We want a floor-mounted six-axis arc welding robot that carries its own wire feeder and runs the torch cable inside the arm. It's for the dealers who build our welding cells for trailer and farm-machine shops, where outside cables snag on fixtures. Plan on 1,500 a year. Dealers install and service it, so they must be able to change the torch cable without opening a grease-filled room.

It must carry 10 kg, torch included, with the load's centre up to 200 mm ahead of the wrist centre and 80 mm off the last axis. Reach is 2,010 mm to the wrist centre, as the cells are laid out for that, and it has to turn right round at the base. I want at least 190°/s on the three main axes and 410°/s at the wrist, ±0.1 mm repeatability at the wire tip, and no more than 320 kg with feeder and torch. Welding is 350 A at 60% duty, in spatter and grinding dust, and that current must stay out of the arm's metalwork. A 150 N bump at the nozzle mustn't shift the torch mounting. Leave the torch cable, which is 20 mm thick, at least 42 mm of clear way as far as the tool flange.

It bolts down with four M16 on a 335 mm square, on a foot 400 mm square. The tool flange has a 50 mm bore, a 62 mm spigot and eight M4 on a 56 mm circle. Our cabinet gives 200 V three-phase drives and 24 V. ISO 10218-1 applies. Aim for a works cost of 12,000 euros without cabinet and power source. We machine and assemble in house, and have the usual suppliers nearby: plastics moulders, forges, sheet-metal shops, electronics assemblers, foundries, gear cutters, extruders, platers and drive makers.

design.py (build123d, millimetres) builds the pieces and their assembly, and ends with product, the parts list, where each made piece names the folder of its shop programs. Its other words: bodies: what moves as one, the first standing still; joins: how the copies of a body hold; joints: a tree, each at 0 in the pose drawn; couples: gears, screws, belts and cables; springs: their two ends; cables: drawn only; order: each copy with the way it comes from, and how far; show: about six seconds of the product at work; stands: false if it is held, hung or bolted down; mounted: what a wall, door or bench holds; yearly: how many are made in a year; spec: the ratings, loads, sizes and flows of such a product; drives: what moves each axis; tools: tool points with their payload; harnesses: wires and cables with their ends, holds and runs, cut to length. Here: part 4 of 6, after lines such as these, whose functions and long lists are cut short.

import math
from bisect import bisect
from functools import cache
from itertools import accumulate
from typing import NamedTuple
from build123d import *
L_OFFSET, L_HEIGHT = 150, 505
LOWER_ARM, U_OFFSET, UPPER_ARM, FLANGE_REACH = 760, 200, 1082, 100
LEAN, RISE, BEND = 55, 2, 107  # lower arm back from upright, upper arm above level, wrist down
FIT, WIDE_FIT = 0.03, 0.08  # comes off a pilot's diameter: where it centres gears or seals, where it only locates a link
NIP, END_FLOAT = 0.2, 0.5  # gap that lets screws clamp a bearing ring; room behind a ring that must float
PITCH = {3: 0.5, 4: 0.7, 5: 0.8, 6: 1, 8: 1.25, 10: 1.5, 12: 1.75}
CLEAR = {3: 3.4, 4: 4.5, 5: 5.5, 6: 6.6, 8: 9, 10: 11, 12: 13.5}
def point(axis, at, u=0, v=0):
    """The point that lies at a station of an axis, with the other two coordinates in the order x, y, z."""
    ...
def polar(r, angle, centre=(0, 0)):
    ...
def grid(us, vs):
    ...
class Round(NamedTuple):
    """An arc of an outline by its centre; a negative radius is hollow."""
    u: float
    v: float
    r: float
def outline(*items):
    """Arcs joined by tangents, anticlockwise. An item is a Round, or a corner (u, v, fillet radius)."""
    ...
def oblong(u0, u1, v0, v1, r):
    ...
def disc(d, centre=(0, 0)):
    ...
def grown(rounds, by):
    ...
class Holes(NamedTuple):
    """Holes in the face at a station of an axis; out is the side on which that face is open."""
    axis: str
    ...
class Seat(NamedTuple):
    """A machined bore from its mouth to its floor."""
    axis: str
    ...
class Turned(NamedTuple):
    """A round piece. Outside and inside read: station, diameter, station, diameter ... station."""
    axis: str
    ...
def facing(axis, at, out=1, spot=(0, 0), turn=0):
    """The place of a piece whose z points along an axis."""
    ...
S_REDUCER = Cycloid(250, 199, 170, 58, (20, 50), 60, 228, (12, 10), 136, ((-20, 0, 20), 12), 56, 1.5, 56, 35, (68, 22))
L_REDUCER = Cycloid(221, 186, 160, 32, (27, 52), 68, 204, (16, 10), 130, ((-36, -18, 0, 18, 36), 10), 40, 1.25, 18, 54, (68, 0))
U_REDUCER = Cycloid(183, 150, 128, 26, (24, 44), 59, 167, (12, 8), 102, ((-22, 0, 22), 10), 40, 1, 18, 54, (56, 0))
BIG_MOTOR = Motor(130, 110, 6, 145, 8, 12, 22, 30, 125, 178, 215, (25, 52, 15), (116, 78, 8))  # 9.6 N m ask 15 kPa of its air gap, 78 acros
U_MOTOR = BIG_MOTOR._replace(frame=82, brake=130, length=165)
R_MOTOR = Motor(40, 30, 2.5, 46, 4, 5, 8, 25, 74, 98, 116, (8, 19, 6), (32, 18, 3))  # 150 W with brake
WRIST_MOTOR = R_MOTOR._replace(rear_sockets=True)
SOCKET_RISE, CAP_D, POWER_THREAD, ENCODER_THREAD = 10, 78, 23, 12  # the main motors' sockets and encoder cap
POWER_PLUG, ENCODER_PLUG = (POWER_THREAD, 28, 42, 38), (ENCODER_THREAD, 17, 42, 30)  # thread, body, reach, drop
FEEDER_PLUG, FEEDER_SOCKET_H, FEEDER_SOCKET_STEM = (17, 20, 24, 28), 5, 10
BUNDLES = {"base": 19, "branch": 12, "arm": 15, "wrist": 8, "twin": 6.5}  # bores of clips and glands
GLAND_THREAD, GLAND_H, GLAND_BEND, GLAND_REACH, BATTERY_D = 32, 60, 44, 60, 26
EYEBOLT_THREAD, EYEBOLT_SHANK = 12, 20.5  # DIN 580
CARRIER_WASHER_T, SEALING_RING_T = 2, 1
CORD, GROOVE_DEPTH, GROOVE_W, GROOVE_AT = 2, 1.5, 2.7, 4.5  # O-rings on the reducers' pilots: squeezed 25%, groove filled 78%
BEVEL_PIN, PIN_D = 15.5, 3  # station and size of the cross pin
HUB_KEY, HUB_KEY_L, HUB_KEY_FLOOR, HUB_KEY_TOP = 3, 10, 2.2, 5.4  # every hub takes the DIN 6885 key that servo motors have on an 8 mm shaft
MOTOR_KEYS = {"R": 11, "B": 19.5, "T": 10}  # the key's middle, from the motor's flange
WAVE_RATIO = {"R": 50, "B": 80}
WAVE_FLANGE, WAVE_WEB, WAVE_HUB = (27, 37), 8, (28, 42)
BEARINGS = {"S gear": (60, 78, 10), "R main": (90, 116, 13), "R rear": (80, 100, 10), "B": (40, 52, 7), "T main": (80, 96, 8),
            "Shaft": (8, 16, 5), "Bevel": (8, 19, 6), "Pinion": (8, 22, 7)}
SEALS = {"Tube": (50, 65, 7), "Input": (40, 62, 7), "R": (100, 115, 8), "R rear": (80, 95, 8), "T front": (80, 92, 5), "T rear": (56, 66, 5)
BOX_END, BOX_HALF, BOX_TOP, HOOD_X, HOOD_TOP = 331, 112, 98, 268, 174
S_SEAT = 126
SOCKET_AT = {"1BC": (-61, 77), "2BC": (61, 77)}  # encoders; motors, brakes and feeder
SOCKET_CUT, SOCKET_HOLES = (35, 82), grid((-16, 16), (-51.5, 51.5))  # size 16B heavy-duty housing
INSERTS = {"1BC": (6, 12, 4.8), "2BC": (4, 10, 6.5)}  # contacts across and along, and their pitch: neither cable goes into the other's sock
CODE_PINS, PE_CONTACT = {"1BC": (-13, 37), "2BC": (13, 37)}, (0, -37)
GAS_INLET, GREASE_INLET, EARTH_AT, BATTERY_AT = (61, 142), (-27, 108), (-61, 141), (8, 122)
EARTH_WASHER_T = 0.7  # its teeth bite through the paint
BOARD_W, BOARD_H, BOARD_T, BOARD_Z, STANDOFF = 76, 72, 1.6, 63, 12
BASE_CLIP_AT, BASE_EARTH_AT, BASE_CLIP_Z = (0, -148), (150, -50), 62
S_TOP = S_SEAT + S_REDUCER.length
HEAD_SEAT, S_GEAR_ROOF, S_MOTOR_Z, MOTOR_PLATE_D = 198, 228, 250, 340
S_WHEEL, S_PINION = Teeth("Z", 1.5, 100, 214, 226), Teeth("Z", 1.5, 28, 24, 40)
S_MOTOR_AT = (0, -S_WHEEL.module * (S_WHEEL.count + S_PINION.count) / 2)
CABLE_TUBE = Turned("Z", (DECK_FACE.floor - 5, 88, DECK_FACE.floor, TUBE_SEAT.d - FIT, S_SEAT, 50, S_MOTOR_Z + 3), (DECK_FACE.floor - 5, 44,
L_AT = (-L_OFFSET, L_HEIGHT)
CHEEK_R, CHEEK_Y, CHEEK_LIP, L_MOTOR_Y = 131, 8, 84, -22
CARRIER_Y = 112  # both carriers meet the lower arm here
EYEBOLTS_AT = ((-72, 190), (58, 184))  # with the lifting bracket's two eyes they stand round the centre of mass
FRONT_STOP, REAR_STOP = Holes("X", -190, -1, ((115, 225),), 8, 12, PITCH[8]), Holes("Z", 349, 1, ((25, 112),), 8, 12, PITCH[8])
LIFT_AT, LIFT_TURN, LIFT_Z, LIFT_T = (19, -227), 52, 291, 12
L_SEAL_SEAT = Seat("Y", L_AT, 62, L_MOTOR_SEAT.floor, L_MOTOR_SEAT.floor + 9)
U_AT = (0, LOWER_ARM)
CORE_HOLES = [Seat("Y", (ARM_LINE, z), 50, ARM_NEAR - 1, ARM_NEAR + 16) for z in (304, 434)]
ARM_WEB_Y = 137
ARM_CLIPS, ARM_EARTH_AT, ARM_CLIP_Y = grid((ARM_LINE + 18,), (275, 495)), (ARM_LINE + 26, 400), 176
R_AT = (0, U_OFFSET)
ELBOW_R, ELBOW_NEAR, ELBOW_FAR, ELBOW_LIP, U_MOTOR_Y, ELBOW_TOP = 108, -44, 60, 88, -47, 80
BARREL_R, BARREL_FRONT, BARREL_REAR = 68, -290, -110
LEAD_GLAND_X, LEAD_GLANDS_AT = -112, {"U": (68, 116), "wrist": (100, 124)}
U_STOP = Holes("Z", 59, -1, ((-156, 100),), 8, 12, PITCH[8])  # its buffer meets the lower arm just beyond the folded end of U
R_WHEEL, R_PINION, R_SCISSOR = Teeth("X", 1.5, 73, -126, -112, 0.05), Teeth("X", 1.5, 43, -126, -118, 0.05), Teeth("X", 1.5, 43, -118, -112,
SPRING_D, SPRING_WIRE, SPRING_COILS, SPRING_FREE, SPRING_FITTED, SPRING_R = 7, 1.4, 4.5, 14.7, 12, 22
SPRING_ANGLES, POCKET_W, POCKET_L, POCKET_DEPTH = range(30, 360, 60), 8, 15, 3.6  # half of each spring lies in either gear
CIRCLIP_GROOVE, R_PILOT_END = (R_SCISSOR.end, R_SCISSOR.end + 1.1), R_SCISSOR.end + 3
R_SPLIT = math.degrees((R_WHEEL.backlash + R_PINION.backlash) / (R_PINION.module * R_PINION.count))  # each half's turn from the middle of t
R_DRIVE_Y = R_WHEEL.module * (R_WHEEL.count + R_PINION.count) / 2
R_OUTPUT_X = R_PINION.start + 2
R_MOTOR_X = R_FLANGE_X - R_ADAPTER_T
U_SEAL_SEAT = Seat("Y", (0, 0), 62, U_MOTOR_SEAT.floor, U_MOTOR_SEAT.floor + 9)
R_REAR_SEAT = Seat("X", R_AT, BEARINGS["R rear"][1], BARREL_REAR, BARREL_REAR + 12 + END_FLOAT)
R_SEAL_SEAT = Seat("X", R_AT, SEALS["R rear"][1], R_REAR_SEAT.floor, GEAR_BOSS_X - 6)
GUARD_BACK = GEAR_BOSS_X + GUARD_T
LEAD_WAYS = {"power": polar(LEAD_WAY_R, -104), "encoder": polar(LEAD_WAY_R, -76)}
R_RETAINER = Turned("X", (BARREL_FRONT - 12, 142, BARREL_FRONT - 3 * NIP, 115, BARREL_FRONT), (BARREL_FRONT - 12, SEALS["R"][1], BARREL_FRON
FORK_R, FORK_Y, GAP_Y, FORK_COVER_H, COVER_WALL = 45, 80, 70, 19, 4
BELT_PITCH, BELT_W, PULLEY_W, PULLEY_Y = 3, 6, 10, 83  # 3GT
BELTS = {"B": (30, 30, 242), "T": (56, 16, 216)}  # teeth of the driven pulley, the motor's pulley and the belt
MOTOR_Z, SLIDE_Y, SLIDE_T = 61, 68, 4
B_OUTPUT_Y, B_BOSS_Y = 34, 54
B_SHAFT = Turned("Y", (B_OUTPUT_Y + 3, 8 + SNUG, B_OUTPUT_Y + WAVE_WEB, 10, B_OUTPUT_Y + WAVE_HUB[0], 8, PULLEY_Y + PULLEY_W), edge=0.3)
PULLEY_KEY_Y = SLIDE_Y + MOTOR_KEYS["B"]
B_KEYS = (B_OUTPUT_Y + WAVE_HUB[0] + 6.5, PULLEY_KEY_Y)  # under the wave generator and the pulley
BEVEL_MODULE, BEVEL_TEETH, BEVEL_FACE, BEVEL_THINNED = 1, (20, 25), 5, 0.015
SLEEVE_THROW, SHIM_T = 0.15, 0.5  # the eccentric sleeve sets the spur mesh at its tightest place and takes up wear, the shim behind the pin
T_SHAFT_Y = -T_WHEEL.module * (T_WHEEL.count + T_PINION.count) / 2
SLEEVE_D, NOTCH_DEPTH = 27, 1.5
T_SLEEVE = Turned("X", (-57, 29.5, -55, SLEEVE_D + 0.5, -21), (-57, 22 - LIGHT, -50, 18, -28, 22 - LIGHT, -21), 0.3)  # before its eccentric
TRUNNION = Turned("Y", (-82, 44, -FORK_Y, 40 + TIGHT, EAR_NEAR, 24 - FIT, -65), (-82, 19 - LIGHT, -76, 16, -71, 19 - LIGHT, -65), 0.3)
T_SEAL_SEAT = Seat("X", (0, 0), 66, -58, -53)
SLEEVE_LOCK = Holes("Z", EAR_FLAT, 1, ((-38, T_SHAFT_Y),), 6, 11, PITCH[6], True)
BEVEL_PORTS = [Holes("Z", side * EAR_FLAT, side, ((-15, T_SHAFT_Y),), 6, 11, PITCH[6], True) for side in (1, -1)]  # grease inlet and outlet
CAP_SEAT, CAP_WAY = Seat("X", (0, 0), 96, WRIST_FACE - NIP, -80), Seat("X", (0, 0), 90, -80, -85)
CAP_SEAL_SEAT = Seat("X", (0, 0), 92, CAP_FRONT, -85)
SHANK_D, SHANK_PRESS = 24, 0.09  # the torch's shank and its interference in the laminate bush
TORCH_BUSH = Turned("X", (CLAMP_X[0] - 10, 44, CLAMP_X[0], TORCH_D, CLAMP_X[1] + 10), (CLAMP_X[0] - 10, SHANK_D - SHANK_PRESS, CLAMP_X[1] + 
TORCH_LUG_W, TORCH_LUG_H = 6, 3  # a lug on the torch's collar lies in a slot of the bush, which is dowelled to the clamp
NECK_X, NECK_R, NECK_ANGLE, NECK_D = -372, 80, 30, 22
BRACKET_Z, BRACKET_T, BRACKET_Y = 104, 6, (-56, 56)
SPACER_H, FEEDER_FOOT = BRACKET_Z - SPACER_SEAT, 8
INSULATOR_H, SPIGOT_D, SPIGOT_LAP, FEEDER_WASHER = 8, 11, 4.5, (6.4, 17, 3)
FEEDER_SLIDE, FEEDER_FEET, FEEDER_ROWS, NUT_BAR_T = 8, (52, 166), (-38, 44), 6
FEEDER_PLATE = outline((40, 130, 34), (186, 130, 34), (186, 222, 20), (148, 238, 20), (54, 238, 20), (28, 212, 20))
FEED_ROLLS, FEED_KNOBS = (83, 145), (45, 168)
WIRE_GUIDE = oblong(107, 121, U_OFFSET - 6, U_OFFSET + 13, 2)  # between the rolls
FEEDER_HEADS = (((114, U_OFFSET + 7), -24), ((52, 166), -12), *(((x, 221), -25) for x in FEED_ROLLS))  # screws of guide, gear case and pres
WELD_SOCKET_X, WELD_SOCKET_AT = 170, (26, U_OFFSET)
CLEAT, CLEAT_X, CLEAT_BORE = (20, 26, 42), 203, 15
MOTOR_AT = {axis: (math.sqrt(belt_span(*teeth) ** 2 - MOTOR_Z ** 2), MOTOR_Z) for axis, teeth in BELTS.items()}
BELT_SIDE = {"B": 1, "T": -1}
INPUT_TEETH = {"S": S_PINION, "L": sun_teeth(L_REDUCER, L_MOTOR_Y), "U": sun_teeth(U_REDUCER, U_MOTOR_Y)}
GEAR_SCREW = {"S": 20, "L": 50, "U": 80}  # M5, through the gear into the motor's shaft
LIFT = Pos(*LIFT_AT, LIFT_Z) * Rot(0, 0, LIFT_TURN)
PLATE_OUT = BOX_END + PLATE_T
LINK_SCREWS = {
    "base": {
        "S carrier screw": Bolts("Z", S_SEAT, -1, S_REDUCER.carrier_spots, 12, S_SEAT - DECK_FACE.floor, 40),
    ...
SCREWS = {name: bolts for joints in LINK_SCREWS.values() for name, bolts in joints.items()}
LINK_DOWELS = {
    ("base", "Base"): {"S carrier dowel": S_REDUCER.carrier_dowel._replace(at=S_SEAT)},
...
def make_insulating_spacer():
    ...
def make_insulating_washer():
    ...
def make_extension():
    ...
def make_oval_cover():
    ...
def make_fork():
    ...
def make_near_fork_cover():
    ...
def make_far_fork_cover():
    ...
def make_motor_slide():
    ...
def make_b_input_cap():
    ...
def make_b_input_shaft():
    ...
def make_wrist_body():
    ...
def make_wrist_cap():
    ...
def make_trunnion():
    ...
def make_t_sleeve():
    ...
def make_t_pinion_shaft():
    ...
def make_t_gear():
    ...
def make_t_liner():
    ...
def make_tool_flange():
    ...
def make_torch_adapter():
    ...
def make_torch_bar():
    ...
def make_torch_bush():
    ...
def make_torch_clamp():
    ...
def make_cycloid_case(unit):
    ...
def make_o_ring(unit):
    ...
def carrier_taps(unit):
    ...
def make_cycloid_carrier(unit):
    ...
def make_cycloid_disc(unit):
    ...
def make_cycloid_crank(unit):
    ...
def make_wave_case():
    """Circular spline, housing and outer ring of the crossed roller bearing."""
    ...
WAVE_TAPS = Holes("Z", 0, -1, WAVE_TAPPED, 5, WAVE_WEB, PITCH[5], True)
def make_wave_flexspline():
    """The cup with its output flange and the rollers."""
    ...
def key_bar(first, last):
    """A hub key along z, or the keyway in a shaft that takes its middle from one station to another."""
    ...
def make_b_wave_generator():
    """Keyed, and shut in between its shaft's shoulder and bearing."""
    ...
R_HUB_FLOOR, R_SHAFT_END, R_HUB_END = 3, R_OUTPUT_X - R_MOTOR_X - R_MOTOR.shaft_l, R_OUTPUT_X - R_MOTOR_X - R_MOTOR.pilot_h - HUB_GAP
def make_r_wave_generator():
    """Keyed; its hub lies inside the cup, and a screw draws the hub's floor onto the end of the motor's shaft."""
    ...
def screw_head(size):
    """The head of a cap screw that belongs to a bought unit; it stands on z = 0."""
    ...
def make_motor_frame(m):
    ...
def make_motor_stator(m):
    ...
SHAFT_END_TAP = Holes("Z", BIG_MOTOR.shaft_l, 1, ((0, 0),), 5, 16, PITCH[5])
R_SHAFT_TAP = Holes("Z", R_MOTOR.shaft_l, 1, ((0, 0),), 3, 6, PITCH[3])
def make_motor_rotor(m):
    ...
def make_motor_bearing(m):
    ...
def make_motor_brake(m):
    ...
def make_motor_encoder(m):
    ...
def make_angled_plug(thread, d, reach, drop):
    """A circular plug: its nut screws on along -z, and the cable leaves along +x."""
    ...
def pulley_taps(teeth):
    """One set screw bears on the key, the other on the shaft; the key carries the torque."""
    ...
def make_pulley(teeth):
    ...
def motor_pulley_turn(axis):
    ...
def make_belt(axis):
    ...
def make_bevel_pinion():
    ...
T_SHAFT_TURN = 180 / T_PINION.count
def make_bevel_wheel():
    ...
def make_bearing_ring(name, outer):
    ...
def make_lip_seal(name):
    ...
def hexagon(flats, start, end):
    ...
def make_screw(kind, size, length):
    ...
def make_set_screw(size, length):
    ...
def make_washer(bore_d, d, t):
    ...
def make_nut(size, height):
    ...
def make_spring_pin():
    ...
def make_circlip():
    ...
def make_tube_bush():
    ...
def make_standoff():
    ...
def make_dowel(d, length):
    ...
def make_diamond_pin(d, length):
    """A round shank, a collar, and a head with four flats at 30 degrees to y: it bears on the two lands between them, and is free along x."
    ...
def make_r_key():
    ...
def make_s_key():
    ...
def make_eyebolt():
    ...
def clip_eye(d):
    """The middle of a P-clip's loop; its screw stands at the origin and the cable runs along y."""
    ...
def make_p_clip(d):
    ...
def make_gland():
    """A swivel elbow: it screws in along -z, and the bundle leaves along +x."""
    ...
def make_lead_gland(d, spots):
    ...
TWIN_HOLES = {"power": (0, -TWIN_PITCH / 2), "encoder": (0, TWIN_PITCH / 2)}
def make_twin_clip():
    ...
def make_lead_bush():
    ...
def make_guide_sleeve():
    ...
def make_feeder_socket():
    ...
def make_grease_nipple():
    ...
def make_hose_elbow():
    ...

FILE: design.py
def make_base_socket(name):
    w, h, (across, along, pitch) = SOCKET_CUT[0] / 2, SOCKET_CUT[1] / 2, INSERTS[name]
    with BuildPart() as socket:
        add([pad("Z", oblong(-21.5, 21.5, -56.5, 56.5, 4), 0, 4), pad("Z", oblong(-21.5, 21.5, -46.5, 46.5, 4), 4, 28), pad("Z", oblong(0.5 - w, w - 0.5, 0.5 - h, h - 0.5, 2), 0, -8)])
        add(pad("Z", oblong(-w, w, -h, h, 2), 18, 28), mode=Mode.SUBTRACT)
        add([pad("X", (Round(0, 10, 5), Round(26, 30, 4)), side * 21, side * 24) for side in (1, -1)])  # locking lever
        with BuildSketch(Plane.XY.offset(18)):
            with GridLocations(pitch, pitch, across, along):
                Rectangle(1.8, 1.8)
        extrude(amount=7)
        with BuildSketch(Plane.XY.offset(18)):  # the code pin and the earth contact meet the plug first
            with Locations(CODE_PINS[name]):
                Circle(2.5)
            with Locations(PE_CONTACT):
                Rectangle(8, 2)
        extrude(amount=9.5)
        drill(Holes("Z", 4, 1, SOCKET_HOLES, CLEAR[4], 4, through=True))
    return socket.part


def make_battery():
    return pad("Y", disc(BATTERY_D, clip_eye(BATTERY_D)[::2]), -25, 25, 0, 1)


def make_stop_pad():
    with BuildPart() as buffer:
        add([pad("Z", disc(30), 0, 15, 0, 3), tube(0, 8, -10, 0)])
    return buffer.part


def make_hole_plug():
    d = CORE_HOLES[0].d + 0.4  # squeezed in its hole
    with BuildPart() as plug:
        revolve(half_section(Turned("Z", (-9, d, 0, d + 4, 1.2), edge=0.4)), Axis.Z)
        add(tube(0, d - 4, -7, 2), mode=Mode.SUBTRACT)
    return plug.part


# ---------------------------------------------------------------- bought: wire feeder and torch
FEEDER_Z = BRACKET_Z + BRACKET_T + INSULATOR_H
FEEDER_HOLES = Holes("Z", FEEDER_Z, -1, SCREWS["Feeder screw"].spots, SPIGOT_D + 0.5, FEEDER_FOOT, through=True)
TORCH_CABLE_D, TORCH_CABLE_BOW = 20, 12  # so much longer than the straight way between its ends
TORCH_PLUG = Turned("X", (-66, 30, -40, 36, -14, 30, -4), (-66, TORCH_CABLE_D, -34, 6, -21, 20, -4), 2)
TORCH_PLUG_SEAT = TORCH_PLUG.inside[4]  # the plug tightens on the end of the feeder's outlet, and that face passes the welding current
TORCH_SWIVEL = Turned("X", (-188, 18, -184, 14, -170, 23, -162, 16, -152), (-188, 6, -152))  # the turning part of the torch's rotary connector
TORCH_CUFF = Turned("X", (-162, 24, -146, 29, -124), (-162, 16, -151, 6, -149, TORCH_CABLE_D, -124), 1)
FEEDER_INLET = Holes("X", 186, 1, (R_AT,), 10, 8, 1)
ROLL_TAPS, KNOB_TAPS = Holes("Y", -12, -1, grid(FEED_ROLLS, (185,)), 8, 14, PITCH[8]), Holes("Z", U_OFFSET + 12, 1, grid(FEED_KNOBS, (-17,)), 6, 8, PITCH[6])
NOZZLE_AT = Pos(NECK_X, 0, -NECK_R) * Rot(0, -NECK_ANGLE, 0) * Pos(-20, 0, NECK_R) * Rot(0, -90, 0)


def make_feeder_body():
    with BuildPart() as plate:
        add(pad("Y", FEEDER_PLATE, 12, -18, 0, 3))
        add(pad("Y", grown(FEEDER_PLATE, -7), -12, -19), mode=Mode.SUBTRACT)
        add(pad("Y", disc(116, (104, 204)), 8, 36, 0, 6))  # gear case
        add(pad("X", disc(22, WELD_SOCKET_AT), 157, WELD_SOCKET_X))  # takes the welding lead; a bar inside joins it to the outlet
        for x in FEEDER_FEET:
            add([pad("Z", oblong(x - 12, x + 12, -49, 55, 4), FEEDER_Z, FEEDER_Z + FEEDER_FOOT), pad("Z", oblong(x - 11, x + 11, -10, 10, 3), FEEDER_Z + 1, 150)])
        for x, knob in zip(FEED_ROLLS, FEED_KNOBS):
            pivot = 114 + (x - 114) / 2.6
            add(pad("Y", (Round(pivot, 224, 10), Round((x + knob) / 2, 220, 13)), -11, -25, 0, 2))  # pressure arm
            add([pad("Y", disc(22, (x + (x - 114) / 4, 153)), -11, -21), pad("Y", disc(19, (knob, U_OFFSET + 6)), -11, -23, 0, 2)])
            drill(Holes("Y", -25, -1, ((pivot, 224),), 8, 5), Holes("Y", -21, -1, ((x + (x - 114) / 4, 153),), 11, 8))
            bore(Seat("Z", (knob, -17), 10, 240, KNOB_TAPS.at))
        add(pad("Y", WIRE_GUIDE, -11, -24, 0, 1))
        add([facing("Y", y, -1, spot) * screw_head(5) for spot, y in FEEDER_HEADS])
        drill(FEEDER_HOLES, FEEDER_INLET, ROLL_TAPS, KNOB_TAPS)
    return plate.part


def make_feeder_motor():
    with BuildPart() as motor:
        add(pad("Y", disc(96, (108, 200)), 36, 62, 0, 8))
    return motor.part


def make_feeder_cover():
    with BuildPart() as cover:
        add(pad("Y", outline((2, 124, 4), (39, 124, 4), (39, 170, 4), (30, 228, 4), (-14, 246, 6), (-34, 240, 4), (-34, 228, 4), (2, 220, 6)), 12, 34, 0, 2))
    return cover.part


def make_feed_roll():
    with BuildPart() as roll:  # its shaft, which the gear motor turns, is drawn as part of the feeder's body
        add([tube(0, ROLL_TAPS.d, -10, 0), tube(0, 40, 0, 10), pad("Z", disc(32), 10, 28, 0, 3)])
        with BuildSketch(Plane.XY.offset(14)):
            with PolarLocations(18, 8):
                Circle(4)
        extrude(amount=15, mode=Mode.SUBTRACT)
    return roll.part


def make_pressure_knob():
    with BuildPart() as knob:
        add(spun("Z", ((0, -6), (3, -6), (3, 0), (4.5, 0), (4.5, 29), (10.5, 43), (10.5, 71, 3), (0, 71))))
        with BuildSketch(Plane.XY.offset(47)):  # flutes
            with PolarLocations(11, 10):
                Circle(1.5)
        extrude(amount=25, mode=Mode.SUBTRACT)
    return knob.part


def make_feeder_outlet():
    with BuildPart() as block:
        add([pad("X", oblong(-12, 12, U_OFFSET - 16, U_OFFSET + 14, 3), 0, 29), pad("X", disc(20, R_AT), TORCH_PLUG_SEAT, 0), pad("Z", disc(10, (16, -15)), 180, 204)])
    return block.part


def make_torch_plug():
    with BuildPart() as plug:  # the torch cable's rear nut and cuff
        revolve(half_section(TORCH_PLUG), Axis.X)
    return plug.part


def make_torch_swivel():
    with BuildPart() as swivel:
        revolve(half_section(TORCH_SWIVEL), Axis.X)
    return swivel.part


def make_torch_cuff():
    with BuildPart() as cuff:  # the torch cable's front nut and cuff
        revolve(half_section(TORCH_CUFF), Axis.X)
    return cuff.part


def make_feeder_inlet():
    with BuildPart() as inlet:
        revolve(half_section(Turned("X", (180, FEEDER_INLET.d, FEEDER_INLET.at, 14, 204, 20, 250, 14, 266), (180, 4, 266), 1)), Axis.X)
    return inlet.part


CLEAT_TAPS = SCREWS["Cleat screw"].tapped()


def make_lead_cleat():
    with BuildPart() as cleat:  # its two halves are drawn shut, as one
        with Locations((CLEAT_X, *WELD_SOCKET_AT)):
            Box(*CLEAT)
        fillet(cleat.edges().filter_by(Axis.X).group_by(Axis.Y)[0], 2)
        seat(*(Seat("X", WELD_SOCKET_AT, CLEAT_BORE, CLEAT_X + side * CLEAT[0] / 2, CLEAT_X) for side in (1, -1)))
        drill(SCREWS["Cleat screw"].clear(), CLEAT_TAPS._replace(through=True))
    return cleat.part


def make_torch_body():
    with BuildPart() as torch:
        revolve(half_section(Turned("X", (-280, 34, TORCH_BUSH.outside[0], SHANK_D, -170.1), (-280, 6, -170.1), 1.5)), Axis.X)
        bore(Seat("X", (0, 0), 18.1, -188.1, -183.9), Seat("X", (0, 0), 14.06, -184, -170))
        add(pad("X", oblong((FIT - TORCH_LUG_W) / 2, (TORCH_LUG_W - FIT) / 2, 10, 16.5, 0.5), TORCH_BUSH.outside[0] - 2, TORCH_BUSH.outside[0] + TORCH_LUG_H))
        add(facing("X", -252) * (hexagon(36, 0, 14) - tube(0, 20, 0, 14)))
    return torch.part


def make_torch_neck():
    with BuildPart() as neck:
        revolve(half_section(Turned("X", (NECK_X + 20, NECK_D + 2, -338, 30, -318, 40, -280), edge=2)), Axis.X)  # shock sensor and nut
        with BuildLine(Plane.XZ) as path:
            bend = [polar(NECK_R, 90 + NECK_ANGLE * f, (NECK_X, -NECK_R)) for f in (0, 0.5, 1)]
            Line((-340, 0), bend[0])
            ThreePointArc(*bend)
            Line(bend[-1], polar(20, 180 + NECK_ANGLE, bend[-1]))
        sweep(profile("X", -340, disc(NECK_D)), path.line)
        sweep(profile("X", -340, disc(6)), path.line, mode=Mode.SUBTRACT)  # way for wire and gas
        bore(Seat("X", (0, 0), 6.5, -280, -341))
        add(Solid.make_torus(17, 3.5, Plane((-301, -6, 18), z_dir=(0, 1, 0))))  # sensor lead
    return neck.part


def make_tip_holder():
    with BuildPart() as holder:
        revolve(half_section(Turned("Z", (0, 24, 20, 17, 44, 8, 88), (0, 1.4, 88), 0.4)), Axis.Z)
    return holder.part


def make_gas_nozzle():
    with BuildPart() as nozzle:
        with BuildSketch(Plane.XZ):
            Polygon((8.5, 20), (11.5, 20), (11.5, 72), (9.5, 86), (8, 86), (8.5, 72), align=None)
        revolve(axis=Axis.Z)
    return nozzle.part


# ---------------------------------------------------------------- places
WORLD = Location()
LOWER = Pos(-L_OFFSET, 0, L_HEIGHT) * Rot(0, LEAN, 0)
CASING = LOWER * Pos(0, 0, LOWER_ARM) * Rot(0, RISE - LEAN, 0)
UPPER = CASING * Pos(0, 0, U_OFFSET)
YOKE = UPPER * Pos(-UPPER_ARM, 0, 0)
HAND = YOKE * Rot(0, -BEND, 0)
R_DRIVE = UPPER * Pos(0, R_DRIVE_Y, 0)
T_DRIVE = HAND * Pos(0, T_SHAFT_Y, 0) * Rot(T_SHAFT_TURN, 0, 0)
FRAMES = {"base": WORLD, "head": WORLD, "lower arm": LOWER, "elbow": CASING, "upper arm": UPPER, "fork": YOKE, "wrist": HAND, "flange": HAND, "R pinion": R_DRIVE}
SCREW_LINK = {name: link for link, joints in LINK_SCREWS.items() for name in joints}
DOWEL_LINK = {name: link for (link, _), joints in LINK_DOWELS.items() for name in joints}


def meshed(angle, driver, follower):
    """The turn that meshes a gear lying at an angle from one whose first tooth is at 0."""
    return angle + 180 + (0.5 + angle * driver / 360) * 360 / follower


def mouth(holes, sunk=0, turn=0):
    return facing(holes.axis, holes.at - holes.out * sunk, holes.out, holes.spots[0], turn)


REDUCERS = {"S": S_REDUCER, "L": L_REDUCER, "U": U_REDUCER}
CARRIER_AT = {"S": facing("Z", S_SEAT), "L": LOWER * facing("Y", CARRIER_Y, -1), "U": LOWER * facing("Y", CARRIER_Y, -1, U_AT)}
CASE_AT = {"S": CARRIER_AT["S"], "L": facing("Y", CARRIER_Y, -1, L_AT), "U": CASING * facing("Y", CARRIER_Y, -1)}
CRANKS_AT = {a: [CARRIER_AT[a] * Pos(*spot) * Rot(0, 0, meshed(120 * k, u.sun, u.planet)) for k, spot in enumerate(u.cranks)] for a, u in REDUCERS.items()}
DISCS_AT = {a: [CARRIER_AT[a] * Pos(0, 0, z) for z in (22, u.length / 2 + 4.5)] for a, u in REDUCERS.items()}
STATOR_AT = {"S": facing("Z", S_MOTOR_Z, -1, S_MOTOR_AT, 90), "L": facing("Y", L_MOTOR_Y, 1, L_AT), "U": CASING * facing("Y", U_MOTOR_Y, 1),
             "R": R_DRIVE * facing("X", R_MOTOR_X, turn=-90), **{a: YOKE * facing("Y", s * SLIDE_Y, s, MOTOR_AT[a], 90 * s) for a, s in BELT_SIDE.items()}}
ROTOR_AT = {"S": facing("Z", S_MOTOR_Z, -1, S_MOTOR_AT, -meshed(-90, S_WHEEL.count, S_PINION.count)), "L": LOWER * facing("Y", L_MOTOR_Y),
            "U": LOWER * facing("Y", U_MOTOR_Y, 1, U_AT), "R": R_DRIVE * facing("X", R_MOTOR_X),
            **{a: YOKE * facing("Y", s * SLIDE_Y, s, MOTOR_AT[a], -s * motor_pulley_turn(a)) for a, s in BELT_SIDE.items()}}
MOTOR_PULLEY_AT = {a: ROTOR_AT[a] * Pos(0, 0, PULLEY_Y - SLIDE_Y) for a in BELTS}
DRIVEN_PULLEY_AT = {"B": YOKE * facing("Y", PULLEY_Y), "T": HAND * facing("Y", -PULLEY_Y, -1)}
WAVE_AT = [R_DRIVE * facing("X", R_OUTPUT_X, -1), YOKE * facing("Y", B_OUTPUT_Y)]
SPRINGS_AT = [R_DRIVE * Rot(a, 0, 0) * Pos(R_PINION.end, SPRING_R, -SPRING_FITTED / 2) for a in SPRING_ANGLES]
BEVEL_WHEEL_AT = T_DRIVE * facing("X", 0, -1)
PLUG_TURN = {"S": 90, "L": 0, "U": 180}
POWER_PLUG_AT = {a: STATOR_AT[a] * facing("X", m.square / 2, 1, (0, 18 - m.brake), PLUG_TURN[a]) for a, m in zip("SLU", (BIG_MOTOR, BIG_MOTOR, U_MOTOR))}
ENCODER_PLUG_AT = {a: STATOR_AT[a] * facing("X", CAP_D / 2 + 3, 1, (0, 18 - m.length), PLUG_TURN[a] - 50 * (a == "S")) for a, m in zip("SLU", (BIG_MOTOR, BIG_MOTOR, U_MOTOR))}
BEARING_AT = {"S gear": [Pos(0, 0, S_TOP - 10), Pos(0, 0, S_GEAR_ROOF)], "R main": [UPPER * facing("X", BARREL_FRONT)], "R rear": [UPPER * facing("X", R_REAR_SEAT.floor - END_FLOAT, -1)],
              "B": [YOKE * facing("Y", -FORK_Y)], "T main": [HAND * facing("X", CAP_SEAT.floor)],
              "Shaft": [YOKE * facing("Y", B_SHAFT.outside[0]), YOKE * facing("Y", B_OUTPUT_Y + WAVE_HUB[1])],
              "Bevel": [HAND * facing("Y", TRUNNION.inside[0]), HAND * facing("Y", TRUNNION.inside[-1], -1)],
              "Pinion": [T_DRIVE * facing("X", T_SLEEVE.inside[0]), T_DRIVE * facing("X", T_SLEEVE.inside[-1], -1)]}
CLIP_AT = {"base": facing("Z", BASE_CLIP_Z, -1, BASE_CLIP_AT, 90), "riser": mouth(SCREWS["Riser clip screw"].tapped(), turn=180), "head": mouth(SCREWS["Head clip screw"].tapped()),
           "lower": LOWER * facing("Y", ARM_CLIP_Y, 1, ARM_CLIPS[0]), "upper": LOWER * facing("Y", ARM_CLIP_Y, 1, ARM_CLIPS[1]),
           "elbow": CASING * mouth(SCREWS["Elbow clip screw"].tapped(), turn=180),
           "wrist": UPPER * mouth(SCREWS["Lead clip screw"].tapped(), turn=-90), "battery": mouth(SCREWS["Battery screw"].tapped(), turn=90)}
GLAND_AT = [mouth(HEAD_GLAND, turn=-128), CASING * mouth(ELBOW_GLAND, turn=30)]  # each points at its joint's hub
FITTING_AT = [mouth(GAS_IN, turn=180), CASING * mouth(GAS_OUT, turn=-8), mouth(GREASE_PORTS["S in"])]
LEAD_GLAND_AT = {name: CASING * facing("X", LEAD_GLAND_X, 1, spot) for name, spot in LEAD_GLANDS_AT.items()}
FEEDER_SOCKET_AT = CASING * mouth(FEEDER_TAP, turn=50)
FEEDER_PLUG_AT = FEEDER_SOCKET_AT * Pos(0, 0, FEEDER_SOCKET_H)
EARTH_WASHERS_AT = [facing("X", PLATE_OUT, 1, EARTH_AT), *(FRAMES[SCREW_LINK[name]] * mouth(SCREWS[name].tapped()) for name in ("Arm earth screw", "Earth screw", "Base earth screw"))]
GEAR_END_AT = {a: ROTOR_AT[a] * Pos(0, 0, teeth.end) for a, teeth in INPUT_TEETH.items()}
PLUG_LINK = {"S out": "head", "S vent": "head", "L in": "head", "L vent": "head", "L out": "lower arm", "U in": "elbow", "U out": "lower arm", "R in": "elbow", "R out": "elbow"}
MARKS = ("Head mark screw", "L mark screw", "U mark screw", "Elbow mark screw")
PULLEY_SCREWS_AT = [at[a] * facing(tap.axis, tip + 4, 1, tap.spots[0]) for a in BELTS for k, at in enumerate((DRIVEN_PULLEY_AT, MOTOR_PULLEY_AT))
                    for tap, tip in zip(pulley_taps(BELTS[a][k]), (HUB_KEY_FLOOR + HUB_KEY, WRIST_MOTOR.shaft / 2))]
HUB_KEYS_AT = {**{f"{a} rotor": ROTOR_AT[a] * Pos(0, 0, z) for a, z in MOTOR_KEYS.items()}, "B generator": YOKE * facing("Y", B_KEYS[0]),
               **{f"{a} pulley": at * Pos(0, 0, PULLEY_KEY_Y - PULLEY_Y) for a, at in DRIVEN_PULLEY_AT.items()}}


def copies(places, piece):
    return [place * piece for place in places]


def screws(name):
    bolts = SCREWS[name]
    return copies([FRAMES[SCREW_LINK[name]] * place for place in bolts.places()], make_screw(bolts.kind, bolts.size, bolts.length))


def dowels(name):
    pins = DOWELS[name]
    return copies([FRAMES[DOWEL_LINK[name]] * place for place in pins.places()], (make_diamond_pin if pins.pilot else make_dowel)(pins.d, pins.length))


def stators(axes):
    return [STATOR_AT[a] for a in axes]


def motor_bearings(axes, m):
    return copies([at * Pos(0, 0, z) for at in stators(axes) for z in (-1 - m.bearing[2], 1 - m.frame)], make_motor_bearing(m))


if __name__ == "__main__":
    assembly = Compound(children=[
        WORLD * make_base(),  # Base-1
        WORLD * make_bottom_cover(),  # Bottom cover-1
        WORLD * make_hood_lid(),  # Hood lid-1
        WORLD * make_connector_plate(),  # Connector plate-1
        facing("X", BOX_END - STANDOFF, -1, (0, BOARD_Z), 180) * make_encoder_board(),  # Encoder board-1
        mouth(SCREWS["Post screw"].tapped()) * make_zero_post(),  # Zero post-1
        WORLD * make_cable_tube(),  # Cable tube-1
        WORLD * make_tube_liner(),  # Tube liner-1
        WORLD * make_motor_plate(),  # Motor plate-1
        WORLD * make_centre_gear(),  # Centre gear-1
        WORLD * make_s_wheel(),  # S wheel-1
        ROTOR_AT["S"] * make_s_pinion(),  # S pinion-1
        ROTOR_AT["L"] * make_l_input_gear(),  # L input gear-1
        ROTOR_AT["U"] * make_u_input_gear(),  # U input gear-1
        WORLD * make_turning_head(),  # Turning head-1
        WORLD * make_hatch_cover(),  # Hatch cover-1
        LIFT * make_lifting_bracket(),  # Lifting bracket-1
        *copies([FRAMES[SCREW_LINK[name]] * mouth(SCREWS[name].tapped()) for name in MARKS], make_zero_plate()),  # Zero plate
        LOWER * make_lower_arm(),  # Lower arm-1
        LOWER * make_cable_cover(),  # Cable cover-1
        CASING * make_elbow_housing(),  # Elbow housing-1
        CASING * make_port_cover(),  # Port cover-1
        CASING * make_terminal_plate(),  # Terminal plate-1
        CASING * make_r_motor_cover(),  # R motor cover-1
        CASING * make_r_gear_cover(),  # R gear cover-1
        UPPER * make_r_shaft(),  # R shaft-1
        UPPER * make_r_gear(),  # R gear-1
        R_DRIVE * Rot(R_SPLIT, 0, 0) * make_r_pinion(),  # R pinion-1
        R_DRIVE * Rot(-R_SPLIT, 0, 0) * make_r_scissor_gear(),  # R scissor gear-1
        *copies(SPRINGS_AT, make_scissor_spring()),  # Scissor spring
        R_DRIVE * facing("X", CIRCLIP_GROOVE[1], -1) * make_circlip(),  # Scissor circlip-1
        R_DRIVE * make_r_motor_adapter(),  # R motor adapter-1
        UPPER * make_r_retainer(),  # R retainer-1
        UPPER * make_r_flange(),  # R flange-1
        UPPER * make_r_guard(),  # R guard-1
        UPPER * make_guide_tube(),  # Guide tube-1
        UPPER * make_r_liner(),  # R liner-1
        CASING * make_feeder_bracket(),  # Feeder bracket-1
        *copies([CASING * Pos(*s.centre, s.floor) for s in SPACER_FACES], make_bracket_post()),  # Bracket post
        *copies([CASING * Pos(*spot, FEEDER_Z - INSULATOR_H) for spot in FEEDER_HOLES.spots], make_insulating_spacer()),  # Insulating spacer
        *copies([CASING * Pos(*spot, FEEDER_Z + FEEDER_FOOT) for spot in FEEDER_HOLES.spots], make_insulating_washer()),  # Insulating washer
        *copies([CASING * place * Pos(0, 0, -FEEDER_WASHER[2]) for place in SCREWS["Feeder screw"].places()], make_washer(*FEEDER_WASHER)),  # Feeder washer
        *copies([CASING * Pos(0, y, BRACKET_Z - NUT_BAR_T) for y in FEEDER_ROWS], make_nut_bar()),  # Nut bar
        CASING * make_lead_stay(),  # Lead stay-1
        CASING * make_lead_cleat(),  # Lead cleat-1
        UPPER * make_extension(),  # Extension-1
        *copies([UPPER, UPPER * Rot(180, 0, 0)], make_oval_cover()),  # Oval cover
        YOKE * make_fork(),  # Fork-1
        YOKE * make_near_fork_cover(),  # Near fork cover-1
        YOKE * make_far_fork_cover(),  # Far fork cover-1
        *copies([YOKE * facing("Y", s * SLIDE_Y, s, MOTOR_AT[a]) for a, s in BELT_SIDE.items()], make_motor_slide()),  # Motor slide
        YOKE * make_b_input_cap(),  # B input cap-1
        YOKE * make_b_input_shaft(),  # B input shaft-1
        HAND * make_wrist_body(),  # Wrist body-1
        HAND * make_wrist_cap(),  # Wrist cap-1
        HAND * make_trunnion(),  # Trunnion-1
        HAND * Pos(0, T_SHAFT_Y, 0) * make_t_sleeve(),  # T sleeve-1
        T_DRIVE * make_t_pinion_shaft(),  # T pinion shaft-1
        HAND * make_t_gear(),  # T gear-1
        HAND * make_t_liner(),  # T liner-1
        HAND * make_tool_flange(),  # Tool flange-1
        HAND * make_torch_adapter(),  # Torch adapter-1
        HAND * make_torch_bar(),  # Torch bar-1
        HAND * make_torch_bush(),  # Torch bush-1
        HAND * make_torch_clamp(),  # Torch clamp-1
        CASE_AT["S"] * make_cycloid_case(S_REDUCER),  # S reducer case-1
        CARRIER_AT["S"] * make_cycloid_carrier(S_REDUCER),  # S reducer carrier-1
        *copies(DISCS_AT["S"], make_cycloid_disc(S_REDUCER)),  # S reducer disc
        *copies(CRANKS_AT["S"], make_cycloid_crank(S_REDUCER)),  # S reducer crank
        CASE_AT["L"] * make_cycloid_case(L_REDUCER),  # L reducer case-1
        CARRIER_AT["L"] * make_cycloid_carrier(L_REDUCER),  # L reducer carrier-1
        *copies(DISCS_AT["L"], make_cycloid_disc(L_REDUCER)),  # L reducer disc
        *copies(CRANKS_AT["L"], make_cycloid_crank(L_REDUCER)),  # L reducer crank
        CASE_AT["U"] * make_cycloid_case(U_REDUCER),  # U reducer case-1
        CARRIER_AT["U"] * make_cycloid_carrier(U_REDUCER),  # U reducer carrier-1
        *copies(DISCS_AT["U"], make_cycloid_disc(U_REDUCER)),  # U reducer disc
        *copies(CRANKS_AT["U"], make_cycloid_crank(U_REDUCER)),  # U reducer crank
        CASE_AT["S"] * Pos(0, 0, S_REDUCER.flange[1] + GROOVE_AT) * make_o_ring(S_REDUCER),  # S O-ring-1
        CASE_AT["L"] * Pos(0, 0, L_REDUCER.flange[1] + GROOVE_AT) * make_o_ring(L_REDUCER),  # L O-ring-1
        CASE_AT["U"] * Pos(0, 0, U_REDUCER.flange[1] + GROOVE_AT) * make_o_ring(U_REDUCER),  # U O-ring-1
        *copies(stators("SL"), make_motor_frame(BIG_MOTOR)),  # Main motor frame
        *copies(stators("SL"), make_motor_stator(BIG_MOTOR)),  # Main motor stator
        *copies(stators("SL"), make_motor_brake(BIG_MOTOR)),  # Main motor brake
        *copies(stators("SL"), make_motor_encoder(BIG_MOTOR)),  # Main motor encoder
        *motor_bearings("SL", BIG_MOTOR),  # Main motor bearing
        *copies([ROTOR_AT[a] for a in "SL"], make_motor_rotor(BIG_MOTOR)),  # Main motor rotor
        *copies(stators("U"), make_motor_frame(U_MOTOR)),  # Elbow motor frame
        *copies(stators("U"), make_motor_stator(U_MOTOR)),  # Elbow motor stator
        *copies(stators("U"), make_motor_brake(U_MOTOR)),  # Elbow motor brake
        *copies(stators("U"), make_motor_encoder(U_MOTOR)),  # Elbow motor encoder
        *motor_bearings("U", U_MOTOR),  # Elbow motor bearing
        *copies([ROTOR_AT[a] for a in "U"], make_motor_rotor(U_MOTOR)),  # Elbow motor rotor
        *copies(stators("R"), make_motor_frame(R_MOTOR)),  # Roll motor frame
        *copies(stators("R"), make_motor_stator(R_MOTOR)),  # Roll motor stator
        *copies(stators("R"), make_motor_brake(R_MOTOR)),  # Roll motor brake
        *copies(stators("R"), make_motor_encoder(R_MOTOR)),  # Roll motor encoder
        *motor_bearings("R", R_MOTOR),  # Roll motor bearing
        *copies([ROTOR_AT[a] for a in "R"], make_motor_rotor(R_MOTOR)),  # Roll motor rotor
        *copies(stators("BT"), make_motor_frame(WRIST_MOTOR)),  # Wrist motor frame
        *copies(stators("BT"), make_motor_stator(WRIST_MOTOR)),  # Wrist motor stator
        *copies(stators("BT"), make_motor_brake(WRIST_MOTOR)),  # Wrist motor brake
        *copies(stators("BT"), make_motor_encoder(WRIST_MOTOR)),  # Wrist motor encoder
        *motor_bearings("BT", WRIST_MOTOR),  # Wrist motor bearing
        *copies([ROTOR_AT[a] for a in "BT"], make_motor_rotor(WRIST_MOTOR)),  # Wrist motor rotor

        *copies(POWER_PLUG_AT.values(), make_angled_plug(*POWER_PLUG)),  # Power plug
        *copies(ENCODER_PLUG_AT.values(), make_angled_plug(*ENCODER_PLUG)),  # Encoder plug
        WAVE_AT[0] * make_wave_case(),  # R circular spline-1
        WAVE_AT[0] * make_wave_flexspline(),  # R flexspline-1
        WAVE_AT[0] * make_r_wave_generator(),  # R wave generator-1
        WAVE_AT[1] * make_wave_case(),  # B circular spline-1
        HAND * facing("Y", B_OUTPUT_Y) * make_wave_flexspline(),  # B flexspline-1
        WAVE_AT[1] * make_b_wave_generator(),  # B wave generator-1
        *copies([DRIVEN_PULLEY_AT["B"], MOTOR_PULLEY_AT["B"]], make_pulley(BELTS["B"][0])),  # B pulley
        DRIVEN_PULLEY_AT["T"] * make_pulley(BELTS["T"][0]),  # T pulley-1
        MOTOR_PULLEY_AT["T"] * make_pulley(BELTS["T"][1]),  # T motor pulley-1
        YOKE * Pos(0, PULLEY_Y + PULLEY_W / 2, 0) * make_belt("B"),  # B belt-1
        YOKE * Pos(0, -PULLEY_Y - PULLEY_W / 2, 0) * make_belt("T"),  # T belt-1
        HAND * facing("Y", T_SHAFT_Y, -1) * make_bevel_pinion(),  # Bevel pinion-1
        BEVEL_WHEEL_AT * make_bevel_wheel(),  # Bevel wheel-1
        *copies(BEARING_AT["S gear"], make_bearing_ring("S gear", True)),  # S gear bearing outer
        *copies(BEARING_AT["S gear"], make_bearing_ring("S gear", False)),  # S gear bearing inner
        *copies(BEARING_AT["R main"], make_bearing_ring("R main", True)),  # R main bearing outer
        *copies(BEARING_AT["R main"], make_bearing_ring("R main", False)),  # R main bearing inner
        *copies(BEARING_AT["R rear"], make_bearing_ring("R rear", True)),  # R rear bearing outer
        *copies(BEARING_AT["R rear"], make_bearing_ring("R rear", False)),  # R rear bearing inner
        *copies(BEARING_AT["B"], make_bearing_ring("B", True)),  # B bearing outer
        *copies(BEARING_AT["B"], make_bearing_ring("B", False)),  # B bearing inner
        *copies(BEARING_AT["T main"], make_bearing_ring("T main", True)),  # T main bearing outer
        *copies(BEARING_AT["T main"], make_bearing_ring("T main", False)),  # T main bearing inner
        *copies(BEARING_AT["Shaft"], make_bearing_ring("Shaft", True)),  # Shaft bearing outer
        *copies(BEARING_AT["Shaft"], make_bearing_ring("Shaft", False)),  # Shaft bearing inner
        *copies(BEARING_AT["Bevel"], make_bearing_ring("Bevel", True)),  # Bevel bearing outer
        *copies(BEARING_AT["Bevel"], make_bearing_ring("Bevel", False)),  # Bevel bearing inner
        *copies(BEARING_AT["Pinion"], make_bearing_ring("Pinion", True)),  # Pinion bearing outer
        *copies(BEARING_AT["Pinion"], make_bearing_ring("Pinion", False)),  # Pinion bearing inner
        HAND * facing("Y", TRUNNION.outside[-1]) * make_washer(8.1, 11, SHIM_T),  # Bevel shim-1
        facing("Z", S_MOTOR_Z, -1) * make_lip_seal("Tube"),  # Tube seal-1
        *copies([at * facing("Y", s.floor - SEALS["Input"][2], 1, s.centre) for at, s in ((WORLD, L_SEAL_SEAT), (CASING, U_SEAL_SEAT))], make_lip_seal("Input")),  # Input seal
        UPPER * facing("X", R_RETAINER.inside[0]) * make_lip_seal("R"),  # R seal-1
        UPPER * facing("X", R_SEAL_SEAT.floor, -1) * make_lip_seal("R rear"),  # R rear seal-1
        HAND * facing("X", CAP_SEAL_SEAT.floor - SEALS["T front"][2]) * make_lip_seal("T front"),  # T front seal-1
        HAND * facing("X", T_SEAL_SEAT.floor, -1) * make_lip_seal("T rear"),  # T rear seal-1
        facing("Z", CABLE_TUBE.outside[0], -1) * make_tube_bush(),  # Tube bush-1
        BEVEL_WHEEL_AT * facing("X", 0, 1, (0, BEVEL_PIN)) * make_spring_pin(),  # Bevel pin-1
        UPPER * make_r_key(),  # R key-1
        WORLD * make_s_key(),  # S key-1
        *copies([Pos(*spot, LIFT_Z) for spot in EYEBOLTS_AT], make_eyebolt()),  # Eyebolt
        *copies([mouth(FRONT_STOP), mouth(REAR_STOP), CASING * mouth(U_STOP)], make_stop_pad()),  # Stop pad
        *copies([LOWER * facing("Y", s.mouth, -1, s.centre) for s in CORE_HOLES], make_hole_plug()),  # Hole plug
        *copies([FRAMES[link] * mouth(GREASE_PORTS[name], -1) for name, link in PLUG_LINK.items()], make_set_screw(10, 8)),  # Grease plug
        *copies([frame * facing(h.axis, h.at + 0.5 * h.out, h.out, spot) for frame, h in ((YOKE, B_PORTS), *((HAND, h) for h in (T_PORTS, *BEVEL_PORTS))) for spot in h.spots], make_set_screw(6, 6)),  # Wrist plug
        mouth(NIPPLE_TAP) * make_grease_nipple(),  # Grease nipple-1
        FEEDER_SOCKET_AT * make_feeder_socket(),  # Feeder socket-1
        FEEDER_PLUG_AT * make_angled_plug(*FEEDER_PLUG),  # Feeder plug-1
        facing("X", PLATE_OUT, 1, SOCKET_AT["1BC"]) * make_base_socket("1BC"),  # Encoder socket-1
        facing("X", PLATE_OUT, 1, SOCKET_AT["2BC"]) * make_base_socket("2BC"),  # Power socket-1
        *copies([facing("X", BOX_END, -1, spot) for spot in STANDOFF_TAPS.spots], make_standoff()),  # Standoff
        CLIP_AT["battery"] * make_battery(),  # Battery-1
        CLIP_AT["battery"] * make_p_clip(BATTERY_D),  # Battery clip-1
        *copies([CLIP_AT["base"], CLIP_AT["riser"]], make_p_clip(BUNDLES["base"])),  # Base clip
        CLIP_AT["head"] * make_p_clip(BUNDLES["branch"]),  # Branch clip-1
        *copies([CLIP_AT["lower"], CLIP_AT["upper"]], make_p_clip(BUNDLES["arm"])),  # Arm clip
        CLIP_AT["elbow"] * make_p_clip(BUNDLES["wrist"]),  # Lead clip-1
        CLIP_AT["wrist"] * make_twin_clip(),  # Twin clip-1
        LEAD_GLAND_AT["U"] * make_lead_gland(BUNDLES["wrist"], [(0, 0)]),  # Lead gland-1
        LEAD_GLAND_AT["wrist"] * make_lead_gland(BUNDLES["twin"], TWIN_HOLES.values()),  # Twin gland-1
        *copies([UPPER * facing("X", GUARD_BACK, 1, spot) for spot in LEAD_WAYS.values()], make_lead_bush()),  # Lead bush
        UPPER * make_guide_sleeve(),  # Guide sleeve-1
        *copies(GLAND_AT, make_gland()),  # Cable gland
        *copies(FITTING_AT, make_hose_elbow()),  # Hose elbow
        *copies(EARTH_WASHERS_AT, make_washer(6.4, 11, EARTH_WASHER_T)),  # Earth washer
        facing("X", PLATE_OUT + EARTH_WASHER_T, 1, EARTH_AT) * make_nut(6, 5.2),  # Earth nut-1
        *copies([CASING * facing("Y", SCREWS["Accessory bolt"].at, 1, spot) for spot in ACCESSORY_HOLES.spots], make_nut(8, 6.8)),  # Accessory nut
        *copies([LOWER * facing("Y", ARM_WEB_Y, 1, spot) for a in "LU" for spot in SCREWS[f"{a} carrier screw"].spots], make_washer(10.5, 18, CARRIER_WASHER_T)),  # Carrier washer
        *copies(GEAR_END_AT.values(), make_washer(5.1, 9, SEALING_RING_T)),  # Sealing ring
        CASING * make_feeder_body(),  # Feeder body-1
        CASING * make_feeder_motor(),  # Feeder motor-1
        CASING * make_feeder_cover(),  # Feeder terminal cover-1
        *copies([CASING * facing("Y", ROLL_TAPS.at, -1, spot) for spot in ROLL_TAPS.spots], make_feed_roll()),  # Feed roll
        *copies([CASING * Pos(*spot, KNOB_TAPS.at) for spot in KNOB_TAPS.spots], make_pressure_knob()),  # Pressure knob
        CASING * make_feeder_outlet(),  # Feeder outlet-1
        UPPER * make_feeder_inlet(),  # Feeder inlet-1
        UPPER * make_torch_plug(),  # Torch plug-1
        HAND * make_torch_body(),  # Torch body-1
        HAND * make_torch_swivel(),  # Torch swivel-1
        HAND * make_torch_cuff(),  # Torch cuff-1
        HAND * make_torch_neck(),  # Torch neck-1
        HAND * NOZZLE_AT * make_tip_holder(),  # Tip holder-1
        HAND * NOZZLE_AT * make_gas_nozzle(),  # Gas nozzle-1
        *copies(HUB_KEYS_AT.values(), key_bar(0, 0)),  # Hub key
        WAVE_AT[0] * facing("Z", R_SHAFT_END - R_HUB_FLOOR, -1) * make_screw("ISO4762", 3, 8),  # Generator screw-1
        *copies(PULLEY_SCREWS_AT, make_set_screw(4, 4)),  # Pulley screw
        HAND * facing("Z", SLEEVE_THROW + (SLEEVE_D - FIT) / 2 + 10, 1, SLEEVE_LOCK.spots[0]) * make_set_screw(6, 10),  # Sleeve lock screw-1
        GEAR_END_AT["S"] * Pos(0, 0, SEALING_RING_T) * make_screw("ISO4762", 5, GEAR_SCREW["S"]),  # S gear screw-1
        GEAR_END_AT["L"] * Pos(0, 0, SEALING_RING_T) * make_screw("ISO4762", 5, GEAR_SCREW["L"]),  # L gear screw-1
        GEAR_END_AT["U"] * Pos(0, 0, SEALING_RING_T) * make_screw("ISO4762", 5, GEAR_SCREW["U"]),  # U gear screw-1
        *dowels("S carrier dowel"),  # S carrier dowel
        *dowels("S case dowel"),  # S case dowel
        *dowels("Head dowel"),  # Head dowel
        *dowels("L case dowel"),  # L case dowel
        *dowels("L carrier dowel"),  # L carrier dowel
        *dowels("U carrier dowel"),  # U carrier dowel
        *dowels("U case dowel"),  # U case dowel
        *dowels("Cover dowel"),  # Cover dowel
        *dowels("Cover diamond pin"),  # Cover diamond pin
        *dowels("R flange dowel"),  # R flange dowel
        *dowels("Extension dowel"),  # Extension dowel
        *dowels("Fork dowel"),  # Fork dowel
        *dowels("Cap dowel"),  # Cap dowel
        *dowels("Adapter dowel"),  # Adapter dowel
        *dowels("Bar dowel"),  # Bar dowel
        *dowels("Bar diamond pin"),  # Bar diamond pin
        *dowels("Clamp dowel"),  # Clamp dowel
        *dowels("Clamp diamond pin"),  # Clamp diamond pin
        *dowels("Bush dowel"),  # Bush dowel
        *screws("S carrier screw"),  # S carrier screw
        *screws("Tube screw"),  # Tube screw
        *screws("Plate screw"),  # Plate screw
        *screws("Socket screw"),  # Socket screw
        *screws("Board screw"),  # Board screw
        *screws("Battery screw"),  # Battery screw
        *screws("Earth screw"),  # Earth screw
        *screws("Base earth screw"),  # Base earth screw
        *screws("Hood screw"),  # Hood screw
        *screws("Base clip screw"),  # Base clip screw
        *screws("Bottom screw"),  # Bottom screw
        *screws("Post screw"),  # Post screw
        *screws("S case screw"),  # S case screw
        *screws("Head screw"),  # Head screw
        *screws("S motor screw"),  # S motor screw
        *screws("L case screw"),  # L case screw
        *screws("L motor screw"),  # L motor screw
        *screws("Hatch screw"),  # Hatch screw
        *screws("Near pad bolt"),  # Near pad bolt
        *screws("Far pad bolt"),  # Far pad bolt
        *screws("Lift screw"),  # Lift screw
        *screws("Pad screw"),  # Pad screw
        *screws("Riser clip screw"),  # Riser clip screw
        *screws("Head clip screw"),  # Head clip screw
        *screws("Head mark screw"),  # Head mark screw
        *screws("L carrier screw"),  # L carrier screw
        *screws("U carrier screw"),  # U carrier screw
        *screws("Cable cover screw"),  # Cable cover screw
        *screws("Arm clip screw"),  # Arm clip screw
        *screws("Arm earth screw"),  # Arm earth screw
        *screws("L mark screw"),  # L mark screw
        *screws("U mark screw"),  # U mark screw
        *screws("U case screw"),  # U case screw
        *screws("U motor screw"),  # U motor screw
        *screws("Port screw"),  # Port screw
        *screws("Lid screw"),  # Lid screw
        *screws("Gear cover screw"),  # Gear cover screw
        *screws("Guard screw"),  # Guard screw
        *screws("Retainer screw"),  # Retainer screw
        *screws("R unit screw"),  # R unit screw
        *screws("R motor screw"),  # R motor screw
        *screws("Bracket screw"),  # Bracket screw
        *screws("Feeder screw"),  # Feeder screw
        *screws("Stay screw"),  # Stay screw
        *screws("Cleat screw"),  # Cleat screw
        *screws("Elbow clip screw"),  # Elbow clip screw
        *screws("Accessory bolt"),  # Accessory bolt
        *screws("Elbow mark screw"),  # Elbow mark screw
        *screws("R flange screw"),  # R flange screw
        *screws("Extension screw"),  # Extension screw
        *screws("Fork screw"),  # Fork screw
        *screws("Near oval screw"),  # Near oval screw
        *screws("Far oval screw"),  # Far oval screw
        *screws("Lead clip screw"),  # Lead clip screw
        *screws("Near cover screw"),  # Near cover screw
        *screws("Far cover screw"),  # Far cover screw
        *screws("B unit screw"),  # B unit screw
        *screws("B slide screw"),  # B slide screw
        *screws("T slide screw"),  # T slide screw
        *screws("B motor screw"),  # B motor screw
        *screws("T motor screw"),  # T motor screw
        *screws("Ear screw"),  # Ear screw
        *screws("Trunnion screw"),  # Trunnion screw
        *screws("Cap screw"),  # Cap screw
        *screws("T gear screw"),  # T gear screw
        *screws("Adapter screw"),  # Adapter screw
        *screws("Bar screw"),  # Bar screw
        *screws("Holder screw"),  # Holder screw
        *screws("Clamp screw"),  # Clamp screw
        *screws("Pinion screw"),  # Pinion screw
    ])


# ---------------------------------------------------------------- parts list
BLUE, IRON, CAST_ALU, ALU, GEAR_STEEL, SHAFT_STEEL, SHEET = "#0c70c4 paint", "cast iron", "aluminium A356", "aluminium 6061-T6", "case-hardening steel 16MnCr5", "steel C45", "steel DC01"
MADE = [(IRON, BLUE, "Base, Turning head, Motor plate"),
        (CAST_ALU, BLUE, "Lower arm, Elbow housing, R motor cover, R gear cover, Extension, Fork, Near fork cover, Far fork cover, Wrist body, Wrist cap"),
        (SHEET, BLUE, "Bottom cover, Hood lid, Hatch cover, Cable cover, Oval cover"), ("mild steel S235", BLUE, "Connector plate, Port cover, Terminal plate"),
        ("structural steel S355", "#f2b916 paint", "Lifting bracket"), ("mild steel S235", "black paint", "Feeder bracket, Lead stay"), ("mild steel S235", "zinc steel", "Motor slide, Nut bar"),
        ("stainless steel 304", "stainless steel", "Zero plate, Guide tube"), ("spring steel", "steel", "Scissor spring"),
        (GEAR_STEEL, "steel", "Centre gear, S wheel, S pinion, L input gear, U input gear, R gear, R pinion, R scissor gear, T gear, T pinion shaft"),
        (SHAFT_STEEL, "blackened steel", "Cable tube, R shaft, R motor adapter, B input shaft, Trunnion, T sleeve, Zero post, Bracket post"), (SHAFT_STEEL, BLUE, "R flange"), (SHAFT_STEEL, "nickel", "Tool flange"),
        (ALU, BLUE, "R retainer"), (ALU, "aluminium", "B input cap, Torch adapter, Torch bar, Torch clamp"),
        ("phenolic laminate", "black plastic", "Insulating spacer, Insulating washer, Torch bush"), ("acetal (POM)", "black plastic", "T liner, R guard, R liner, Tube liner"), ("FR4", "green plastic", "Encoder board")]
MOTORS = {"Main": (BIG_MOTOR, "AC servo motor 200 V 1.5 kW 9.6 N m, to 4500 rpm, 130 flange, with shaft seal, 24 V brake and absolute encoder", 10500),
          "Elbow": (U_MOTOR, "AC servo motor 200 V 850 W 5.4 N m, to 4500 rpm, 130 flange, with shaft seal, 24 V brake and absolute encoder", 7500),
          "Roll": (R_MOTOR, "AC servo motor 200 V 150 W 0.48 N m, to 6000 rpm, 40 flange, keyed shaft, side sockets, with shaft seal, 24 V brake and absolute encoder", 750),
          "Wrist": (WRIST_MOTOR, "AC servo motor 200 V 150 W 0.48 N m, to 6000 rpm, 40 flange, keyed shaft, rear sockets, with 24 V brake and absolute encoder", 750)}
MOTOR_OF = {"S": ("Main", 1), "L": ("Main", 2), "U": ("Elbow", 1), "R": ("Roll", 1), "B": ("Wrist", 1), "T": ("Wrist", 2)}
MOTOR_SHARES = {"frame": ("black paint", 0.36, 0.36), "stator": ("copper", 0.2, 0.28), "rotor": ("steel", 0.18, 0.16), "brake": ("grey steel", 0.19, 0.13),
                "encoder": ("black plastic", 0.04, 0.04), "bearing": ("steel", 0.015, 0.015)}  # finish; share of the mass in a large and in a small motor
CYCLOIDS = {"S": "cycloidal reducer, hollow, size 100, 36 to 1, 980 N m, main bearing moment 2450 N m, momentary 4900 N m",
            "L": "cycloidal reducer size 125, 121 to 1, 1225 N m", "U": "cycloidal reducer size 60, 121 to 1, 600 N m"}
PAINTED_OVER = [f"{name} screw" for name in ("Near oval", "Far oval", "Near cover", "Far cover", "Extension", "Fork", "Gear cover", "Lid", "Port", "Hatch", "Hood", "Cable cover")]
WAVE_UNITS = {a: f"strain wave reducer unit size 17, high torque, {WAVE_RATIO[a]} to 1, {rated} N m, made to order with a keyed hub, six more through holes and an input bearing seat" for a, rated in (("R", 21), ("B", 29))}
BEARING_KINDS = {"S gear": "open ball", "R main": "preloaded four-point thin-section ball", "T main": "crossed roller"}
FEEDER, TORCH = "four-roll MIG feeder for robots, 24 V 80 W gear motor", "air-cooled through-arm MIG torch 350 A, with shock sensor and endless rotary connector"


def bought(name, finish, material="steel", **more):
    return {"bought": name, "finish": finish, "material": material, **more}


def thread(male, d, pitch, start, end):
    return [{"male": male, "d": d, "pitch": pitch, "from": list(start), "to": list(end)}]


def taps(h):
    return [t for spot in h.spots for t in thread(False, h.d, h.pitch, point(h.axis, h.at, *spot), point(h.axis, h.at - h.out * h.depth, *spot))]


def motor_threads(m, part):
    socket = lambda d, x, z: thread(True, d, 1, (x, 0, 18 - z), (x + SOCKET_RISE, 0, 18 - z))
    listed = {"frame": socket(POWER_THREAD, m.square / 2, m.brake), "encoder": socket(ENCODER_THREAD, CAP_D / 2 + 3, m.length), "rotor": taps(SHAFT_END_TAP)}
    if m.square < 100:
        listed = {} if m.rear_sockets else {"rotor": taps(R_SHAFT_TAP)}
    return {"threads": listed[part]} if part in listed else {}


PIECES = {
    **{name: {"folder": name.lower().replace(" ", "_"), "material": material, "finish": finish} for material, finish, names in MADE for name in names.split(", ")},
    **{f"{size} motor {part}": bought(name, finish, grams=round(grams * (large if m.square > 100 else small)), **motor_threads(m, part))
       for size, (m, name, grams) in MOTORS.items() for part, (finish, large, small) in MOTOR_SHARES.items()},
    **{f"{a} reducer {part}": bought(name, finish) for a, name in CYCLOIDS.items() for part, finish in (("case", "blackened steel"), ("disc", "steel"), ("crank", "steel"))},
    **{f"{a} reducer carrier": bought(name, "steel", threads=taps(carrier_taps(REDUCERS[a]))) for a, name in CYCLOIDS.items()},
    **{f"{a} circular spline": bought(name, "grey steel", grams=440) for a, name in WAVE_UNITS.items()},
    **{f"{a} flexspline": bought(name, "steel", threads=taps(WAVE_TAPS)) for a, name in WAVE_UNITS.items()},
    **{f"{a} wave generator": bought(name, "steel", grams=70) for a, name in WAVE_UNITS.items()},
    **{name: bought(f"timing pulley 3GT, {teeth} teeth, 6 mm belt, bore 8 with keyway", "aluminium", "aluminium", threads=[t for h in pulley_taps(teeth) for t in taps(h)])
       for name, teeth in (("B pulley", BELTS["B"][0]), ("T pulley", BELTS["T"][0]), ("T motor pulley", BELTS["T"][1]))},
    **{f"{a} belt": bought(f"timing belt 3GT, 6 wide, endless, {teeth[2] * BELT_PITCH} long", "black rubber", "rubber", flexible=True) for a, teeth in BELTS.items()},
    "Bevel pinion": bought(f"case-hardened and lapped bevel pinion with keyed shank, module {BEVEL_MODULE}, {BEVEL_TEETH[0]} teeth", "steel"),
    "Bevel wheel": bought(f"case-hardened and lapped bevel gear, module {BEVEL_MODULE}, {BEVEL_TEETH[1]} teeth, bore 8, cross-drilled", "steel"),
    "Bevel shim": bought("precision shim ring 8 x 11 x 0.5, chosen in steps of 0.02", "steel"),
    "Bevel pin": bought("spring pin ISO 8752 3 x 16", "blackened steel"),
    **{f"{name} bearing {part}": bought(f"{BEARING_KINDS.get(name, 'sealed ball')} bearing {d} x {od} x {w}", "steel") for name, (d, od, w) in BEARINGS.items() for part in ("outer", "inner")},
    **{f"{name} seal": bought(f"rotary shaft seal {d} x {od} x {w}, {'FKM' if name == 'Input' else 'NBR'}", "black rubber", "rubber") for name, (d, od, w) in SEALS.items()},
    **{f"{a} O-ring": bought(f"O-ring {unit.pilot - 2 * GROOVE_DEPTH:g} x {CORD}, NBR", "black rubber", "rubber NBR") for a, unit in REDUCERS.items()},
    "Sealing ring": bought("sealing ring DIN 7603 A 5 x 9 x 1", "copper", "copper"),
    "Carrier washer": bought("conical spring washer for M10 cap screws, 10.5 x 18", "blackened steel"),
    "Tube bush": bought("flanged polymer bush 40 x 44 x 34", "black plastic", "PA6"),
    "Eyebolt": bought("lifting eyebolt DIN 580 M12, C15E, 340 kg", "zinc steel", threads=thread(True, EYEBOLT_THREAD, PITCH[EYEBOLT_THREAD], (0, 0, 0), (0, 0, -EYEBOLT_SHANK))),
    "Power plug": bought("M23 angled power plug, 6 pins, 28 A", "dark grey paint", "zinc", grams=130, threads=thread(False, POWER_THREAD, 1, (0, 0, 0), (0, 0, SOCKET_RISE + 1))),
